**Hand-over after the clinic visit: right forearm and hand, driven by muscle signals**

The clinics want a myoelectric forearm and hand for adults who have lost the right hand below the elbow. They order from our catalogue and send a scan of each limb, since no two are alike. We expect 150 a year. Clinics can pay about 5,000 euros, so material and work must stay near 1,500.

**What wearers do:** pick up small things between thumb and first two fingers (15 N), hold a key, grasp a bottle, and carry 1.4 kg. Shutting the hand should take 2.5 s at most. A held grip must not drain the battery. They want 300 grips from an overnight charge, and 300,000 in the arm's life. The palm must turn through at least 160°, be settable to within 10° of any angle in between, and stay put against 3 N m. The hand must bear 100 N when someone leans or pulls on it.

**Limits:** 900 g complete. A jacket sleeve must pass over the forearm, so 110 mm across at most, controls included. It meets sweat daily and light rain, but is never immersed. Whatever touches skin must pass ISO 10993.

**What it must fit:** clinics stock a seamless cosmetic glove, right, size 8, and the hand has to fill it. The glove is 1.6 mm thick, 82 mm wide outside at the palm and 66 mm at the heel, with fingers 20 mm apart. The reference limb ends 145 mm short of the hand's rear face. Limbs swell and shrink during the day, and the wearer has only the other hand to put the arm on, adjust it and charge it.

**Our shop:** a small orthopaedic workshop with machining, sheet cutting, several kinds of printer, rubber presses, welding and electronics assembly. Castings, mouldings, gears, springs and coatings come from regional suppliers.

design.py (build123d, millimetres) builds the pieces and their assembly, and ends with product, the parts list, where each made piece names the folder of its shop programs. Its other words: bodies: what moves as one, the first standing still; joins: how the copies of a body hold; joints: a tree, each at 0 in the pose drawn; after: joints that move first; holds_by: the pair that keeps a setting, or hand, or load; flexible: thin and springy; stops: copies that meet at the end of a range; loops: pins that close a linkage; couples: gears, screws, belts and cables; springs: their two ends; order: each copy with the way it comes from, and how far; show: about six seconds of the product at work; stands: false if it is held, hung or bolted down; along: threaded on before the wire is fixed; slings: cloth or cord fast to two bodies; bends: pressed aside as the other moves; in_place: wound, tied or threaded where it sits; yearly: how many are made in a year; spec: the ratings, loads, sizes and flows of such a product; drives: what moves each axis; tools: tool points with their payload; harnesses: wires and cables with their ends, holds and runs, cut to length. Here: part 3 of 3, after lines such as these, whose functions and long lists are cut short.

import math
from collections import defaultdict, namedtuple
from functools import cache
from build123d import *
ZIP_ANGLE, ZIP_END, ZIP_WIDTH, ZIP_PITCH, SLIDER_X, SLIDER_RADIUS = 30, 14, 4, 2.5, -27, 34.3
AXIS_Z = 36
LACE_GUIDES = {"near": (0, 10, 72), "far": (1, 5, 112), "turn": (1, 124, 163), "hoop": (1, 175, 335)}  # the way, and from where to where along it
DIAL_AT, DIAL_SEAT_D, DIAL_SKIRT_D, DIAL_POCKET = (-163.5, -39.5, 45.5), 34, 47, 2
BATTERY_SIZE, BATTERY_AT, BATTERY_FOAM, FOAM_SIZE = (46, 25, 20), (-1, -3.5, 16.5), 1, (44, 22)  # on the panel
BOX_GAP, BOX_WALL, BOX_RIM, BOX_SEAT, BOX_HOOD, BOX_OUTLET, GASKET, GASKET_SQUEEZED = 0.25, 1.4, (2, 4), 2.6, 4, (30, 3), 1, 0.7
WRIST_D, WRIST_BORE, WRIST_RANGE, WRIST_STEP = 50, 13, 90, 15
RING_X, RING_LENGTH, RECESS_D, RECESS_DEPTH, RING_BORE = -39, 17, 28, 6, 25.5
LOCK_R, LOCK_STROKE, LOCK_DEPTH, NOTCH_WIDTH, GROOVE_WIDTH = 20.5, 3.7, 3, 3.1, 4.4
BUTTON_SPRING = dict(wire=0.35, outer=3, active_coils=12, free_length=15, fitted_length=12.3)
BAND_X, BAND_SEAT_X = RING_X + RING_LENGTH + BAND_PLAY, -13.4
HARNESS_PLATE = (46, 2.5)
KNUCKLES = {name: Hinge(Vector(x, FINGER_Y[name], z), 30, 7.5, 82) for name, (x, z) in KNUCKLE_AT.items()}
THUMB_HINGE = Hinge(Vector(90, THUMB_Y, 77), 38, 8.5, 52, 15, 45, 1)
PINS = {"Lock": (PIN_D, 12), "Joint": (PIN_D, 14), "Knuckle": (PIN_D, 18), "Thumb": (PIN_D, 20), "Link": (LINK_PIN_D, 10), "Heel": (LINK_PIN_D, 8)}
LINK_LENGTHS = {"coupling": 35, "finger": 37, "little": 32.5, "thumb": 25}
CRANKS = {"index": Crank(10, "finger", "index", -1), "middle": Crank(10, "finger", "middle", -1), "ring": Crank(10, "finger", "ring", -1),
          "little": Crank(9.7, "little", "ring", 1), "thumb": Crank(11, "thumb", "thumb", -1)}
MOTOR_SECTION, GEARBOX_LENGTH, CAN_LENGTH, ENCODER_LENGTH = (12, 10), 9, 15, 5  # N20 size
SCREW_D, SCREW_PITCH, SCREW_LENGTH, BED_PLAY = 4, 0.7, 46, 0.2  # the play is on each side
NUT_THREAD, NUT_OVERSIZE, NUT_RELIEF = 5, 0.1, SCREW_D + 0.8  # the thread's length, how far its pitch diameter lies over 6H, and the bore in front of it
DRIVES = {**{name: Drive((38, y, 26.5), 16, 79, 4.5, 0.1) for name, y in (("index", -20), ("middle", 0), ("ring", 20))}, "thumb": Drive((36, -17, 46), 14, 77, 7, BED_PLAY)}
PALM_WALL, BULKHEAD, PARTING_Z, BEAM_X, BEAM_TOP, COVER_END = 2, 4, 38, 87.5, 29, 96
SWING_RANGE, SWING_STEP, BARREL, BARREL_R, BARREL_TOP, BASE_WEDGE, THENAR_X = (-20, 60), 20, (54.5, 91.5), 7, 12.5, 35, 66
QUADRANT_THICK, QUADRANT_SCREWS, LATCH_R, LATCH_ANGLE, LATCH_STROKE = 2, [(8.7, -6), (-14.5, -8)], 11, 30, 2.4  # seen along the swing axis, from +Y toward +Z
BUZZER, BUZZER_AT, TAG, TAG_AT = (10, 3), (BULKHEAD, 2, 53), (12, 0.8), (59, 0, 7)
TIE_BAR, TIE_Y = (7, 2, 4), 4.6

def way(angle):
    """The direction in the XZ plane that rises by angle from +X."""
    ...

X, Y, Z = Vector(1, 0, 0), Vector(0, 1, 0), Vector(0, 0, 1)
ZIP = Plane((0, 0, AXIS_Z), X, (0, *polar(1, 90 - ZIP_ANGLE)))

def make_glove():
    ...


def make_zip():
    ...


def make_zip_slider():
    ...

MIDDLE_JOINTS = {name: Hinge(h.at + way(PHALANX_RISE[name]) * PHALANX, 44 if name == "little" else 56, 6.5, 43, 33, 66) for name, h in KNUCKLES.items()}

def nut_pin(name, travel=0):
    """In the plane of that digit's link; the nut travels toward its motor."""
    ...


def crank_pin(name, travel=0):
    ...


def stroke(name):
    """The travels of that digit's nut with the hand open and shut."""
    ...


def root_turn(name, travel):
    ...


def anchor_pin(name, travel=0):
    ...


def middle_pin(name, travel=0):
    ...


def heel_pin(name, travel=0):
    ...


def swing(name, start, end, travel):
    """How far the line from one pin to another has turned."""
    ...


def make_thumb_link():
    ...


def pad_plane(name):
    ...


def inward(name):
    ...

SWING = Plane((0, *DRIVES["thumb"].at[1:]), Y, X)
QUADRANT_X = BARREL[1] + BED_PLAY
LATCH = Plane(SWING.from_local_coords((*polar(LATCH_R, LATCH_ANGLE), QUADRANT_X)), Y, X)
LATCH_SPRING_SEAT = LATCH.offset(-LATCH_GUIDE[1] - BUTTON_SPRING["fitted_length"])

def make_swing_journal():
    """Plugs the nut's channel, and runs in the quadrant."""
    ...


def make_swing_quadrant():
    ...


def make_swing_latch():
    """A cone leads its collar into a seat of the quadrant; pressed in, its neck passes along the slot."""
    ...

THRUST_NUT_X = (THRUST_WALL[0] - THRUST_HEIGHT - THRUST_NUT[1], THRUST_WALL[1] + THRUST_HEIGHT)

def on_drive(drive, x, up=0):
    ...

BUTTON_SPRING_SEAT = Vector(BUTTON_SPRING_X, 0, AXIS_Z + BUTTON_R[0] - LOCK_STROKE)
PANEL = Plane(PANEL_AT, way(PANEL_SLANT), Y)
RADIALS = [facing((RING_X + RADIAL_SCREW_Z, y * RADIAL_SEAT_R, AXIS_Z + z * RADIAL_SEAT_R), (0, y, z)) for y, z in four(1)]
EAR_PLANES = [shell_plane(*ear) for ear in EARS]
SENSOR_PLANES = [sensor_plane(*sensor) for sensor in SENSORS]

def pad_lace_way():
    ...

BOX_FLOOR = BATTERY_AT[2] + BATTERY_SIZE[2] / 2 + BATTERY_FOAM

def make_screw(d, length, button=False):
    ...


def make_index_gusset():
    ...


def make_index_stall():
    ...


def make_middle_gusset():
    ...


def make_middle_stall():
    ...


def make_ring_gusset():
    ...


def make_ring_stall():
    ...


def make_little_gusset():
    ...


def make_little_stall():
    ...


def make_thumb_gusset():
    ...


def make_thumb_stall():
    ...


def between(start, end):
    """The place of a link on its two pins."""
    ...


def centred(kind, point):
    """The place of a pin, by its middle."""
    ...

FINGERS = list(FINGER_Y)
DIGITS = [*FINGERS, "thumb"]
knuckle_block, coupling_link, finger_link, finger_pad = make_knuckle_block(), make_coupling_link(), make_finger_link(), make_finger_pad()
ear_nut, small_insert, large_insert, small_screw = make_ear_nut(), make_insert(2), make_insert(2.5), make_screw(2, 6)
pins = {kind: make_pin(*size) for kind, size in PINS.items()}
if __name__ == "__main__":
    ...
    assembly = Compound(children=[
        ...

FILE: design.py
        between(nut_pin("thumb"), crank_pin("thumb")) * make_thumb_link(),  # Thumb link-1
        *[centred("Knuckle", KNUCKLES[n].at + inward(n) * 0.3) * pins["Knuckle"] for n in FINGERS],  # Knuckle pin
        *[centred("Joint", middle_pin(n)) * pins["Joint"] for n in FINGERS],  # Joint pin
        centred("Thumb", THUMB_HINGE.at) * pins["Thumb"],  # Thumb pin-1
        *[centred("Link", anchor_pin(n)) * pins["Link"] for n in FINGERS],  # Link pin
        *[centred("Link", crank_pin(n) + Y * CRANKS[n].side * 0.7) * pins["Link"] for n in FINGERS],  # Link pin
        *[centred("Heel", point) * pins["Heel"] for point in (*map(heel_pin, FINGERS), crank_pin("thumb"))],  # Heel pin
        *[pad_plane(name).location * finger_pad for name in DIGITS],  # Finger pad
        SWING.offset(BARREL[1]).location * make_swing_journal(),  # Swing journal-1
        SWING.offset(QUADRANT_X).location * make_swing_quadrant(),  # Swing quadrant-1
        *[SWING.location * Pos(*spot, QUADRANT_X) * large_insert for spot in QUADRANT_SCREWS],  # Quadrant insert
        *[SWING.location * Pos(*spot, QUADRANT_X + QUADRANT_THICK) * make_screw(2.5, 6, True) for spot in QUADRANT_SCREWS],  # Quadrant screw
        LATCH.location * make_swing_latch(),  # Swing latch-1
        make_glove(),  # Glove-1
        make_index_gusset(),  # Index gusset-1
        make_middle_gusset(),  # Middle gusset-1
        make_ring_gusset(),  # Ring gusset-1
        make_little_gusset(),  # Little gusset-1
        make_thumb_gusset(),  # Thumb gusset-1
        make_index_stall(),  # Index stall-1
        make_middle_stall(),  # Middle stall-1
        make_ring_stall(),  # Ring stall-1
        make_little_stall(),  # Little stall-1
        make_thumb_stall(),  # Thumb stall-1

        make_zip(),  # Zip-1
        ZIP.location * Pos(SLIDER_X, 0, SLIDER_RADIUS) * Rot(0, 20, 0) * make_zip_slider(),  # Zip slider-1
    ])


# ---------------------------------------------------------------- the product
def made(material, finish, *names, **more):
    return {name: {"folder": name.lower().replace(" ", "_"), "material": material, "finish": finish, **more} for name in names}


def bought(what, *names, **more):
    return {name: {"bought": what, **more} for name in names}


def copies(name, last, first=1):
    return [f"{name}-{k}" for k in range(first, last + 1)]


def pair(name, k):
    return copies(name, 2 * k, 2 * k - 1)


def of(digit, piece):
    return f"{digit.title()} {piece}-1"


SKIN, BONE, BLACK = "#b98052 rubber", "#b98052 plastic", "#161616 plastic"
GEAR_MOTOR = "N20 HP gear motor 6 V 50:1, 590 rpm, 51 mNm at 1 A, with Hall encoder and M4 lead screw 46 long"
REEL, GLOVE = "BOA lace reel with ratchet and pull release", "seamless cosmetic silicone glove, right, size 8, with nails and zip"
GLOVE_ZONES = ["Glove", *(f"{n.title()} {part}" for part in ("gusset", "stall") for n in DIGITS)]
SHELL_GUIDES = [of(name, "guide") for name in LACE_GUIDES]
MOTORS, SCREWS = dict(zip(DRIVES, copies("Gear motor", 4))), dict(zip(DRIVES, copies("Lead screw", 4)))
NUTS = dict(zip(DRIVES, [*copies("Drive nut", 3), "Thumb nut-1"]))
DOWELS = dict(zip(DRIVES, ["Nut dowel-1", "Nut dowel-2", "Twin dowel-1", "Nut dowel-3"]))
DRIVE_LINKS = dict(zip(DIGITS, [*copies("Finger link", 3), "Little link-1", "Thumb link-1"]))


def thread(male, d, pitch, z0, z1):
    return {"male": male, "d": d, "pitch": pitch, "from": [0, 0, z0], "to": [0, 0, z1]}


def hinge(name, on, moves, point, ends=None, axis=-Y):
    return {"name": name, "type": "hinge", "on": on, "moves": moves, "at": point, "axis": axis, **({"range": [round(a, 1) for a in ends]} if ends else {})}


def finger_joints(name):
    ends = stroke(name)
    return [hinge(name + " knuckle", "hand", name + " proximal", KNUCKLES[name].at, [root_turn(name, t) for t in ends]),
            hinge(name + " middle joint", name + " proximal", name + " distal", middle_pin(name), [swing(name, middle_pin, heel_pin, t) - root_turn(name, t) for t in ends]),
            hinge(name + " coupling", "hand", name + " coupling", anchor_pin(name))]


def put(names, direction, travel):
    return {"put": [names] if isinstance(names, str) else names, "from": direction, "travel": travel}


def each(names, directions, travel):
    return [put(name, direction, travel) for name, direction in zip(names, directions)]


def group(name, first, *steps):
    return {"group": name, "steps": [{"put": [first] if isinstance(first, str) else first}, *steps]}


def socket(board, ref):
    return {"board": board, "ref": ref}


def leads(unit, point, out, row, pitch=1):
    return {"on": unit, "by": "lead", "at": point, "out": out, "row": row, "pitch": pitch}


def inline(kind, point, out, mate):
    return {"by": kind, "at": point, "out": out, "row": Z, "mates": mate, "fitted_in_place": True}


def in_box(x, y, z):
    return PANEL.from_local_coords((x, y, z))


def signal(net, colour, gauge=30):
    return net, f"AWG{gauge} silicone {colour}", 0.01


def wires(a, b, *cores, shift=0):
    """Pin to pin, from pin 1 on; at the second end they begin so many pins later."""
    return [[net, f"{a}.{pin}", f"{b}.{pin + shift}", size, amps] for pin, (net, size, amps) in enumerate(cores, 1)]


def motor_lead(name, ref, length, *through):
    k = list(DRIVES).index(name) + 1
    hall_board = on_drive(DRIVES[name], -GEARBOX_LENGTH - CAN_LENGTH - 1.5, MOTOR_SECTION[1] / 2)
    return {"name": name.title() + " motor lead", "after": "Board screw-1",
            "ends": {"motor": leads(MOTORS[name], hall_board, Z, Y), "board": {**socket("Main board-1", ref), "keyed": "by the length of its lead"}},
            "runs": [["motor", length, *through, "board"]],
            "wires": wires("motor", "board", (f"M{k}A", "AWG30 silicone red", 0.5), (f"M{k}B", "AWG30 silicone white", 0.5),
                           signal("+3V3", "blue"), signal(f"HALL{k}A", "yellow"), signal(f"HALL{k}B", "green"), signal("GND", "black"))}


def drive_group(name, k, *more):
    """The thrust nuts are set on a gauge as thick as the wall, with thread lock."""
    bearings = zip(pair("Bearing housing washer", k), pair("Bearing shaft washer", k))
    rear, front = pair("Thrust nut", k)
    return group(name + " drive", [MOTORS[name], SCREWS[name]], put(rear, X, 48), *(put(list(b), X, 46) for b in bearings), put(front, X, 35), *more)


def sensor_group(k, out):
    return group(f"sensor {k}", f"Sensor case-{k}", put(copies("Electrode", 3 * k, 3 * k - 2), -out, 8), put(f"Sensor board-{k}", out, 8),
                 put(copies("Electrode nut", 3 * k, 3 * k - 2), out, 8), put(f"Sensor cover-{k}", out, 8))


def tip_group(name, k, bar, toward):
    return group(name + " tip", of(name, "distal"), put(f"Finger pad-{k}", pad_plane(name).z_dir, 8), put(bar, toward, 12), put(f"Heel pin-{k}", -Y, 18))


def finger_groups(name, k):
    along = (heel_pin(name) - anchor_pin(name)).normalized()
    return [tip_group(name, k, f"Coupling link-{k}", -along), group(name + " block", f"Knuckle block-{k}", put(pair("Knuckle insert", k), -Z, 8)),
            group(name, of(name, "proximal"), put(f"@{name} tip", along, 50), put(f"Joint pin-{k}", -Y, 20), put(f"@{name} block", -along, 25), put(f"Knuckle pin-{k}", -Y, 22),
                  put(f"Link pin-{k}", inward(name), 18), put(DRIVE_LINKS[name], -X, 12), put(f"Link pin-{k + 4}", -Y * CRANKS[name].side, 14))]


def finger_drive_group(name, k):
    fingers = [put("@" + n, Y * CRANKS[n].side, 6) for n in FINGERS if CRANKS[n].drive == name]
    return drive_group(name, k, put(NUTS[name], X, 24), put(DOWELS[name], -Y, 14), *fingers)


SUPPLY_PAIR, SENSOR_PAIR = Vector(-97, 18, 32), Vector(-76, 17, 54)
SUPPLY_CORES = [*[("+7V4", "AWG26 silicone red", 1)] * 2, *[("GND", "AWG26 silicone black", 1)] * 2]
SENSOR_CORES = [core for k, colour in ((1, "white"), (2, "yellow")) for core in (signal("+3V3A", "red"), signal("GND", "black"), signal(f"EMG{k}", colour))]

product = {
    "name": "Myoelectric prosthetic forearm and hand",
    "yearly": 150,
    "pieces": {
        **made("silicone", "#6f6a3e rubber", "Liner"), **made("silicone", "#161616 rubber", "Elbow pad"),
        **made("PA12", BLACK, "Shell", "Sensor case", "Sensor cover", "Battery box", "Harness plate", "Wrist band", "Wrist button"),
        **made("PA12", "#55585c plastic", "Drive block", "Deck", "Motor clamp", "Knuckle block", "Swing journal"),
        **made("PA12", BONE, "Palm frame", "Palm cover", "Thumb base", *(f"{n.title()} proximal" for n in FINGERS), *(f"{n.title()} distal" for n in DIGITS)),
        **made("rubber NBR", SKIN, "Finger pad", "Palm pad"),
        **made("foam", "dark grey foam", "Battery foam", "Box gasket"),
        **made("aluminium 6061-T6", "aluminium", "Wrist ring", "Wrist hub", "Wrist flange"),
        **made("phosphor bronze", "bronze", "Wrist bush", *(kind.title() + " link" for kind in LINK_LENGTHS)),
        **made("brass C360", "brass", "Drive nut", "Thumb nut", threads=[thread(False, SCREW_D, SCREW_PITCH, 0, NUT_THREAD)]),
        **made("stainless steel 316", "stainless steel", "Electrode", "Ear nut"),
        **made("stainless steel 303", "stainless steel", "Swing latch"),
        **made("stainless steel 304", "stainless steel", "Swing quadrant", "Button spring"),
        **made("FR4", "green plastic", "Main board", "Panel board", "Sensor board"),
        **bought(GEAR_MOTOR, "Gear motor", finish="steel", material="steel", grams=11),
        **bought(GEAR_MOTOR, "Lead screw", finish="steel", material="steel", grams=3.7, threads=[thread(True, SCREW_D, SCREW_PITCH, THRUST_NUT_X[0], SCREW_LENGTH)]),
        **bought("thrust ball bearing F4-9M, 4 x 9 x 4, C 940 N, C0 640 N", "Bearing housing washer", "Bearing shaft washer", finish="steel", material="steel"),
        **bought("lithium polymer pack 2S 7.4 V 1100 mAh 10C with protection, balancer and thermistor", "Battery", finish="#2b5fa8 plastic", grams=48),
        **bought("coin vibration motor 1030, 3 V 80 mA", "Vibration motor", finish="steel", material="steel", grams=1),
        **bought("NFC tag NTAG213, 12 mm disc, passive", "NFC tag", finish="white plastic", grams=0.2),
        **bought("magnetic charging contact 10 mm, 2 poles, 12 V 2 A", "Charging contact", finish="chrome", material="brass", grams=4),
        **bought("LED bar graph, 5 segments, 12.7 x 10.1", "Gauge", finish="#b4bab6 plastic", grams=1.5),
        **bought("sealed latching push switch 9 mm, 30 V 0.1 A", "Power switch", finish="#26282b plastic", grams=1.5),
        **bought(REEL, "Reel", finish=BLACK, material="PA6", grams=5),
        **bought(REEL, "Dial", finish="#565c66 plastic", material="PA6", grams=3),
        **bought(REEL, "Dial cap", finish="#1e1e20 plastic", material="PA6", grams=1),
        **bought("lace of nylon-coated stainless wire rope, 0.8 mm", "Lace", finish=BLACK, material="stainless steel", grams=1.2, flexible=True),
        **{f"{name.title()} guide": {"bought": f"nylon lace guide tube 1.8 x 1.1, {length} long", "finish": BLACK, "material": "PA6", "flexible": True}
           for name, length in [("pad", round(pad_lace_way().length)), *((name, end - start) for name, (_, start, end) in LACE_GUIDES.items())]},
        **bought(GLOVE, *GLOVE_ZONES, finish=SKIN, material="silicone"),
        **bought(GLOVE, "Zip", finish="#d2b49a plastic", material="fabric", grams=0.5),
        **bought(GLOVE, "Zip slider", finish="#d9cbbd paint", material="zinc", grams=1),
        **{kind + " pin": {"bought": f"stainless pin {d} x {length} for plastics, knurled at one end", "finish": "stainless steel", "material": "stainless steel"} for kind, (d, length) in PINS.items()},
        **bought("ISO2338 2.5x10", "Nut dowel"), **bought("ISO2338 2.5x14", "Twin dowel"),
        **bought("INSERT M2x4", "Cover insert", "Clamp insert", "Board insert"), **bought("INSERT M2.5x4", "Block insert", "Knuckle insert", "Quadrant insert", "Panel insert"),
        **bought("ISO4762 M2x5", "Board screw"), **bought("ISO4762 M2x6", "Cover screw", "Clamp screw"), **bought("ISO4762 M2.5x25", "Block screw"), **bought("ISO4762 M2.5x20", "Side screw"),
        **bought("ISO4762 M2.5x35", "Hub screw"), **bought("ISO4762 M2.5x10", "Panel screw", finish="blackened steel"), **bought("ISO4762 M3x8", "Plate screw"), **bought("ISO4762 M3x20", "Flange screw"),
        **bought("ISO7380 M2.5x5", "Ear screw", finish="blackened steel"), **bought("ISO7380 M3x8", "Radial screw", finish="blackened steel"), **bought("ISO7380 M2.5x6", "Knuckle screw", "Quadrant screw"),
        **bought("ISO4032 M2", "Electrode nut"), **bought("ISO4032 M3", "Flange nut"), **bought("ISO4035 M4", "Thrust nut"),
    },
    "bodies": {
        "socket": ["Shell-1"],
        "dial": ["Dial-1", "Dial cap-1"],
        "hand": ["Palm frame-1", "Palm cover-1", "Palm pad-1", "Wrist hub-1", "Wrist band-1", "Wrist flange-1", "Button spring-1", "NFC tag-1", "Vibration motor-1", "Drive block-1", "Deck-1",
                 "Motor clamp-1", "Main board-1", "Swing quadrant-1", "Side screw-1", "Glove-1", "Zip-1", "Zip slider-1", "Thumb gusset-1",
                 *(c for count, names in ((2, ("Quadrant insert", "Quadrant screw")), (3, ("Cover insert", "Cover screw", "Board insert", "Board screw", "Clamp insert", "Clamp screw")),
                                          (4, ("Hub screw", "Flange screw", "Flange nut", "Gear motor", "Knuckle block", "Link pin", "Block screw")), (5, ("Block insert",)),
                                          (8, ("Knuckle insert", "Knuckle screw", "Bearing housing washer"))) for name in names for c in copies(name, count))],
        "wrist button": ["Wrist button-1", "Lock pin-1"],
        **{n + " proximal": [of(n, "proximal"), of(n, "gusset"), of(n, "stall"), f"Joint pin-{k}", f"Knuckle pin-{k}", f"Link pin-{k + 4}"] for k, n in enumerate(FINGERS, 1)},
        **{n + " distal": [of(n, "distal"), f"Finger pad-{k}", f"Heel pin-{k}"] for k, n in enumerate(DIGITS, 1)},
        **{n + " coupling": [f"Coupling link-{k}"] for k, n in enumerate(FINGERS, 1)},
        **{n + " link": [DRIVE_LINKS[n]] for n in DIGITS},
        "thumb base": ["Thumb base-1", "Thumb pin-1", "Swing journal-1", "Button spring-2", "Thumb stall-1"],
        "thumb latch": ["Swing latch-1"],
        **{n + " nut": [NUTS[n], DOWELS[n]] for n in DRIVES},
        **{n + " screw": [SCREWS[n], *pair("Bearing shaft washer", k), *pair("Thrust nut", k)] for k, n in enumerate(DRIVES, 1)},
    },
    "joins": [
        ["Reel-1", "Shell-1", "glue"], ["Lace-1", "Reel-1", "tie"], ["Elbow pad-1", "Pad guide-1", "overmould"], *([c, "Shell-1", "glue"] for c in SHELL_GUIDES),
        ["Wrist bush-1", "Wrist ring-1", "press"], ["Lock pin-1", "Wrist button-1", "press"],
        ["Battery foam-1", "Battery box-1", "glue"], ["Battery-1", "Battery foam-1", "glue"], ["Box gasket-1", "Battery box-1", "glue"],
        *([f"Sensor case-{k}", *other] for k in (1, 2) for other in (("Liner-1", "press"), (f"Sensor cover-{k}", "glue"))),
        *([c, f"Sensor case-{k}", "glue"] for k in (1, 2) for c in copies("Electrode", 3 * k, 3 * k - 2)),  # sealed against sweat
        *([c, "Panel board-1", "solder"] for c in ("Charging contact-1", "Gauge-1", "Power switch-1")),  # a bead of silicone seals each in its window
        *([c, "Battery box-1", "press"] for c in copies("Panel insert", 2)), *([c, "Palm frame-1", "press"] for c in copies("Cover insert", 3)),
        *([c, "Deck-1", "press"] for c in (*copies("Block insert", 5), *copies("Clamp insert", 3), *copies("Board insert", 3), *copies("Quadrant insert", 2))),
        *([c, f"Knuckle block-{k}", "press"] for k in range(1, 5) for c in (*pair("Knuckle insert", k), f"Link pin-{k}")),
        *([c, of(n, "proximal"), "press"] for k, n in enumerate(FINGERS, 1) for c in (f"Knuckle pin-{k}", f"Joint pin-{k}", f"Link pin-{k + 4}")),
        *([f"Heel pin-{k}", of(n, "distal"), "press"] for k, n in enumerate(DIGITS, 1)), *([DOWELS[n], NUTS[n], "press"] for n in DRIVES),
        ["Thumb pin-1", "Thumb base-1", "press"],
        *([c, SCREWS[n], "glue"] for k, n in enumerate(DRIVES, 1) for c in pair("Thrust nut", k)),  # high-strength thread lock
        *([f"Finger pad-{k}", of(n, "distal"), "glue"] for k, n in enumerate(DIGITS, 1)), ["Palm pad-1", "Palm cover-1", "glue"],
        ["NFC tag-1", "Palm frame-1", "glue"], ["Vibration motor-1", "Palm frame-1", "glue"],
        ["Glove-1", "Palm frame-1", "press"],  # the glove grips by its own stretch, which isn't drawn
        *([of(n, "stall"), of(n, bone), "press"] for n in DIGITS for bone in ("base" if n == "thumb" else "proximal", "distal")),
    ],
    "joints": [
        {"name": "wrist", "type": "hinge", "on": "socket", "moves": "hand", "at": [BAND_X, 0, AXIS_Z], "axis": X, "range": [-WRIST_RANGE, WRIST_RANGE],
         "after": {"wrist button": LOCK_STROKE}, "holds_by": ["Lock pin-1", "Wrist ring-1"]},
        {"name": "wrist button", "type": "slide", "on": "hand", "moves": "wrist button", "at": BUTTON_SPRING_SEAT, "axis": -Z, "range": [0, LOCK_STROKE]},
        *(joint for n in FINGERS for joint in finger_joints(n)),
        {**hinge("thumb swing", "hand", "thumb base", SWING.origin + X * sum(BARREL) / 2, SWING_RANGE, X), "after": {"thumb latch": LATCH_STROKE}, "holds_by": ["Swing latch-1", "Swing quadrant-1"]},
        {"name": "thumb latch", "type": "slide", "on": "thumb base", "moves": "thumb latch", "at": LATCH.origin, "axis": -X, "range": [0, LATCH_STROKE]},
        hinge("thumb knuckle", "thumb base", "thumb distal", THUMB_HINGE.at, (-THUMB_HINGE.opens, THUMB_HINGE.closes), Y),
        *({"name": n + " nut", "type": "slide", "on": "thumb base" if n == "thumb" else "hand", "moves": n + " nut", "at": (d.pin_x, *d.at[1:]), "axis": -X,
           "range": [round(t, 2) for t in stroke(n)]} for n, d in DRIVES.items()),
        *(hinge(n + " link", CRANKS[n].drive + " nut", n + " link", nut_pin(n)) for n in DIGITS),
        *(hinge(n + " screw", "hand", n + " screw", d.at, axis=X) for n, d in DRIVES.items()),
        {**hinge("dial", "socket", "dial", DIAL_AT, axis=Y), "holds_by": ["Reel-1", "Dial-1"]},
    ],
    "stops": [
        *({"joint": "wrist button", "at": end, "between": ["Wrist button-1", "Wrist band-1"]} for end in (0, LOCK_STROKE)),
        {"joint": "thumb latch", "at": 0, "between": ["Swing latch-1", "Swing quadrant-1"]}, {"joint": "thumb latch", "at": LATCH_STROKE, "between": ["Swing latch-1", "Thumb base-1"]},
    ],
    "loops": [
        *({"between": [n + " link", n + (" distal" if n == "thumb" else " proximal")], "at": crank_pin(n), "axis": Y} for n in DIGITS),
        *({"between": [n + " coupling", n + " distal"], "at": heel_pin(n), "axis": Y} for n in FINGERS),
    ],
    "couples": [{"follows": n + " screw", "drive": n + " nut", "ratio": 360 / SCREW_PITCH, "between": [SCREWS[n], NUTS[n]]} for n in DRIVES],
    # At 7.4 V, through M4 x 0.7 (31%, self-locking), a nut runs free at 8.5 mm/s and pushes or pulls 140 N at 1 A; its channel and the pins take a quarter of that.
    # The rated torque is that of 0.5 A. The third drive's figures are for ring and little finger together: each has half, 5 N at its pad, when both bear.
    "drives": [{"joint": n + " knuckle", "by": [MOTORS[n], SCREWS[n]], "rated": rated, "peak": peak, "speed": speed}
               for n, rated, peak, speed in (("index", 0.42, 0.95, 53), ("middle", 0.42, 0.95, 53), ("ring", 0.42, 0.95, 53), ("thumb", 0.55, 1.27, 38))],
    # The hand's payload of 1.4 kg hangs by a handle on the fingers' middle joints; each finger is listed with its share
    "tools": [{"on": of(n, "proximal"), "at": MIDDLE_JOINTS[n].at, "payload_kg": kg} for n, kg in zip(FINGERS, (0.45, 0.45, 0.3, 0.2))],
    # The silicone skin stretches as well as folds
    "slings": [*([of(n, "gusset"), "hand", n + " proximal"] for n in FINGERS), *([of(n, "stall"), n + " proximal", n + " distal"] for n in FINGERS),
               ["Thumb gusset-1", "hand", "thumb base"], ["Thumb stall-1", "thumb base", "thumb distal"]],
    "bends": [["Glove-1", "Index proximal-1"], *(["Thumb gusset-1", c] for c in ("Index proximal-1", "Middle proximal-1", "Thumb distal-1")), *([of(n, "gusset"), DRIVE_LINKS[n]] for n in FINGERS)],
    "springs": [
        {"copy": "Button spring-1", "from": ["hand", BUTTON_SPRING_SEAT], "to": ["wrist button", BUTTON_SPRING_SEAT + Z * BUTTON_SPRING["fitted_length"]]},
        {"copy": "Button spring-2", "from": ["thumb base", LATCH_SPRING_SEAT.origin], "to": ["thumb latch", LATCH_SPRING_SEAT.origin + X * BUTTON_SPRING["fitted_length"]]},
    ],
    # Rails: the pack gives 7.4 V through a 4 A fuse and the switched transistor of the panel board, and through supply lead and wrist harness on two wires a pole.
    #   Each board makes its own 3.3 V (250 mA). The charging contact takes 9 V, 0.5 A for the charger on the panel board.
    # Motors: index and middle on bridge U2, ring and thumb on U3 of the main board, limited to 1 A; each motor's lead carries its Hall encoder to the controller.
    #   The lead screws lock themselves, so there are no brakes. The controller reads the supply, and opens the hand before the pack runs flat.
    #   The vibration motor is switched by Q1, on its own lead.
    # Muscle sensors: on the main board's filtered 3.3 V, with returns of their own that carry no motor current, through sensor lead and wrist harness to the controller's converter.
    # Stop: the power switch cuts the supply of all drives.
    "harnesses": [
        motor_lead("index", "J4", 70, [14, -15, 35], [20, -5, 38], [25, -1, 50], [37, 0, 54]),
        motor_lead("middle", "J5", 62, [16, -1, 42], [23, 4, 53], [37, 10, 55]),
        motor_lead("ring", "J6", 55, [14, 19, 42], [23, 20, 51], [35, 21, 53.5]),
        motor_lead("thumb", "J7", 60, [14, -14, 57], [26, -6, 57], [44, -3, 57]),
        {"name": "Vibration lead", "after": "Board screw-1",
         "ends": {"motor": leads("Vibration motor-1", Vector(BUZZER_AT) + (BUZZER[1], 0, -3), X, Y), "board": socket("Main board-1", "J3")},
         "runs": [["motor", 30, [16, -4, 48], "board"]],
         "wires": wires("motor", "board", ("+3V3", "AWG30 silicone red", 0.1), ("BUZZ", "AWG30 silicone blue", 0.1))},
        # It twists between its two ties. Hand and socket part at its two inline plugs, which are greased, mated in front of the shell's mouth, and pushed in.
        {"name": "Wrist harness", "after": "Plate screw-1",
         "ends": {"supply": inline("JST SM 5", SUPPLY_PAIR, X, "Supply lead.hand"), "sensors": inline("PicoBlade 6", SENSOR_PAIR, X, "Sensor lead.hand"),
                  "hand supply": socket("Main board-1", "J1"), "hand signals": socket("Main board-1", "J2")},
         "holds": {"forearm tie": {"tie": "Harness plate-1", "at": [RING_X - HARNESS_PLATE[1] - TIE_BAR[0] / 2, -TIE_Y, AXIS_Z], "along": X},
                   "palm tie": {"tie": "Palm frame-1", "at": [BULKHEAD + TIE_BAR[0] / 2, TIE_Y, AXIS_Z], "along": X}},
         "runs": [["supply", 52, "forearm tie", 60, "palm tie", 27, "hand supply"], ["sensors", 45, "forearm tie"], ["palm tie", 32, [20, 12, 39], "hand signals"]],
         "wires": [*wires("supply", "hand supply", *SUPPLY_CORES), *wires("sensors", "hand signals", *SENSOR_CORES), ["CHARGING", "supply.5", "hand signals.7", "AWG28 silicone green", 0.01]]},
        {"name": "Supply lead", "after": "Battery-1",
         "ends": {"supply": socket("Panel board-1", "J2"), "charging": socket("Panel board-1", "J3"), "hand": inline("JST SM 5", SUPPLY_PAIR, -X, "Wrist harness.supply")},
         "holds": {"outlet": {"by": "glue", "on": "Battery box-1", "at": in_box(*BOX_OUTLET, BOX_FLOOR + BOX_WALL / 2), "along": Y}},
         "runs": [["supply", 37, in_box(41, 4, 21), in_box(35, 6, 13), in_box(29, 5, 13), "outlet", 85, [-90, 12, 43], [-115, 12, 46], [-124, 15, 38], "hand"],
                  ["charging", 37, in_box(35, -2, 18), in_box(27, -2, 10), "outlet"]],
         "wires": wires("supply", "hand", *SUPPLY_CORES) + wires("charging", "hand", signal("CHARGING", "green", 28), shift=4)},
        {"name": "Battery lead", "after": "Battery-1",
         "ends": {"pack": leads("Battery-1", in_box(BATTERY_AT[0] + BATTERY_SIZE[0] / 2, -3, 20), PANEL.x_dir, Y, 1.3), "board": socket("Panel board-1", "J1")},
         "runs": [["pack", 36, in_box(36, -3, 22), in_box(41, -12, 22), "board"]],
         "wires": wires("pack", "board", *[("PACK", "AWG26 silicone red", 1)] * 2, signal("NTC", "white"), *[("GND", "AWG26 silicone black", 1)] * 2)},
        {"name": "Sensor lead", "after": "@sensor 2",
         "ends": {**{f"sensor {k}": {**socket(f"Sensor board-{k}", "J1"), "out": p.z_dir} for k, p in enumerate(SENSOR_PLANES, 1)}, "hand": inline("PicoBlade 6", SENSOR_PAIR, -X, "Wrist harness.sensors")},
         "holds": {"fork": {"at": [-133, 6, 66], "along": X}},
         "runs": [["sensor 1", 75, [-160, 30, 42], [-142, 22, 54], "fork"], ["sensor 2", 65, [-155, -27, 57], [-144, -12, 68], "fork"],
                  {"via": ["fork", 165, [-105, -8, 68], [-66, -8, 62], [-66, 6, 62], [-100, 8, 64], [-104, 16, 56], "hand"], "cover": "braid"}],
         "wires": [w for k, colour in ((1, "white"), (2, "yellow")) for w in wires(f"sensor {k}", "hand", signal("+3V3>+3V3A", "red"), signal("GND", "black"), signal(f"EMG>EMG{k}", colour), shift=3 * k - 3)]},
    ],
    "order": [
        {"put": ["Palm frame-1"]},
        put(copies("Flange nut", 4), X, 8), put(copies("Cover insert", 3), Z, 30), put("NFC tag-1", Z, 40), put("Vibration motor-1", X, 10),
        group("button", "Wrist button-1", put("Lock pin-1", -X, 10), put("Button spring-1", -Z, 14)),
        group("band", "Wrist band-1", put("@button", X, 20)),
        put("Wrist flange-1", -X, 10), put("@band", -X, 10), put(copies("Flange screw", 4), -X, 32),
        group("ring unit", "Wrist ring-1", put("Wrist bush-1", -X, 35)),
        put("@ring unit", -X, 20), put("Wrist hub-1", -X, 35), put(copies("Hub screw", 4), -X, 40),  # the wrist's screws go in with thread lock
        put("Drive block-1", Z, 30),
        # Each finger is pinned together on the bench, hooked on its nut, and laid into the palm with its drive.
        *(step for k, n in enumerate(FINGERS, 1) for step in finger_groups(n, k)),
        *(step for k, n in enumerate(FINGERS[:3], 1) for step in (finger_drive_group(n, k), put(f"@{n} drive", Z, 35))),
        put(copies("Knuckle screw", 8), -Z, 20),
        tip_group("thumb", 5, "Thumb link-1", -Z), drive_group("thumb", 4),
        group("thumb", "Thumb base-1", put("Thumb nut-1", X, 30), put("@thumb tip", way(THUMB_HINGE.angle), 35), put("Thumb pin-1", -Y, 28), put(DOWELS["thumb"], -Y, 22),
              put("@thumb drive", -X, 35), put("Swing journal-1", X, 10), put("Button spring-2", X, 22), put("Swing latch-1", X, 10)),
        group("deck", "Deck-1", put(copies("Block insert", 5) + copies("Clamp insert", 3) + copies("Board insert", 3), Z, 14), put(copies("Quadrant insert", 2), X, 8),
              put("@thumb", Z, 20), put("Motor clamp-1", Z, 12), put(copies("Clamp screw", 3), Z, 14), put("Swing quadrant-1", X, 10), put(copies("Quadrant screw", 2), X, 10)),
        put("@deck", Z, 45), put([*copies("Block screw", 4), "Side screw-1"], -Z, 40), put("Main board-1", Y + Z, 14), put(copies("Board screw", 3), Z, 10),
        put("Harness plate-1", -X, 10), put(copies("Plate screw", 4), -X, 12),
        put("Palm cover-1", Z, 40), put(copies("Cover screw", 3), Z, 25), put("Palm pad-1", Z, 10),
        # The socket is finished apart from the hand. Pack and supply lead are plugged on the bench, before the box goes into the shell.
        group("panel", "Panel board-1", put(["Charging contact-1", "Gauge-1", "Power switch-1"], -Y, 8)),
        group("box", "Battery box-1", put(copies("Panel insert", 2), -Y, 8), put("Box gasket-1", -Y, 8), put("Battery foam-1", -Y, 30), put("Battery-1", -Y, 30), put("@panel", -Y, 15)),
        *(sensor_group(k, p.z_dir) for k, p in enumerate(SENSOR_PLANES, 1)),
        group("liner", "Liner-1", *each(["@sensor 1", "@sensor 2"], (p.z_dir for p in SENSOR_PLANES), 12)),
        group("shell", "Shell-1", {"put": SHELL_GUIDES, "in_place": "threaded"}, put(["Reel-1", "Dial-1", "Dial cap-1"], -Y, 10),
              {"put": ["@box"], "path": [[0, 14, 0], [-200, 0, 0]]}, put(copies("Panel screw", 2), -Y, 20),
              put("@liner", -X, 125), *each(copies("Ear nut", 2), (-p.z_dir for p in EAR_PLANES), 10), *each(copies("Ear screw", 2), (p.z_dir for p in EAR_PLANES), 10)),
        put("@shell", -X, 45), *each(copies("Radial screw", 4), (p.z_dir for p in RADIALS), 15),
        group("pad", "Pad guide-1", put("Elbow pad-1", -X, 20)), put("@pad", -X, 20),
        {"put": ["Lace-1"], "in_place": "threaded"},  # the reel's spool twists out of its bonded base to take the knots
        put([name + "-1" for name in (*GLOVE_ZONES, "Zip")], X, 220), put("Zip slider-1", ZIP.z_dir, 10),  # the glove is rolled on, and its zip closed
    ],
    "show": [
        {"move": {"dial": 240, "index knuckle": -28, "middle knuckle": -28, "ring knuckle": -28, "thumb knuckle": -12}, "seconds": 1},
        {"move": {"index knuckle": 5, "middle knuckle": 8, "ring knuckle": 35, "thumb knuckle": 10}, "seconds": 1.2},
        {"move": {"index knuckle": -10, "middle knuckle": -10, "ring knuckle": 0, "thumb knuckle": -10, "thumb latch": LATCH_STROKE}, "seconds": 0.7},
        {"move": {"thumb swing": SWING_RANGE[1]}, "seconds": 0.6},
        {"move": {"index knuckle": 35, "middle knuckle": 40, "ring knuckle": 42, "thumb knuckle": 25, "thumb latch": 0, "wrist button": LOCK_STROKE}, "seconds": 1},
        {"move": {"wrist": 90}, "seconds": 0.8},
        {"move": {"wrist": 0, "index knuckle": 0, "middle knuckle": 0, "ring knuckle": 0, "thumb knuckle": 0, "thumb latch": LATCH_STROKE}, "seconds": 0.9},
        {"move": {"thumb swing": 0, "wrist button": 0}, "seconds": 0.5},
        {"move": {"thumb latch": 0}, "seconds": 0.2},
    ],
    "stands": False,  # it is worn
    "spec": {"grams": 900, "volts": 7.4, "loads": [{"on": "Palm frame-1", "newtons": 100}, {"joint": "wrist", "newton_metres": 3}]},
}
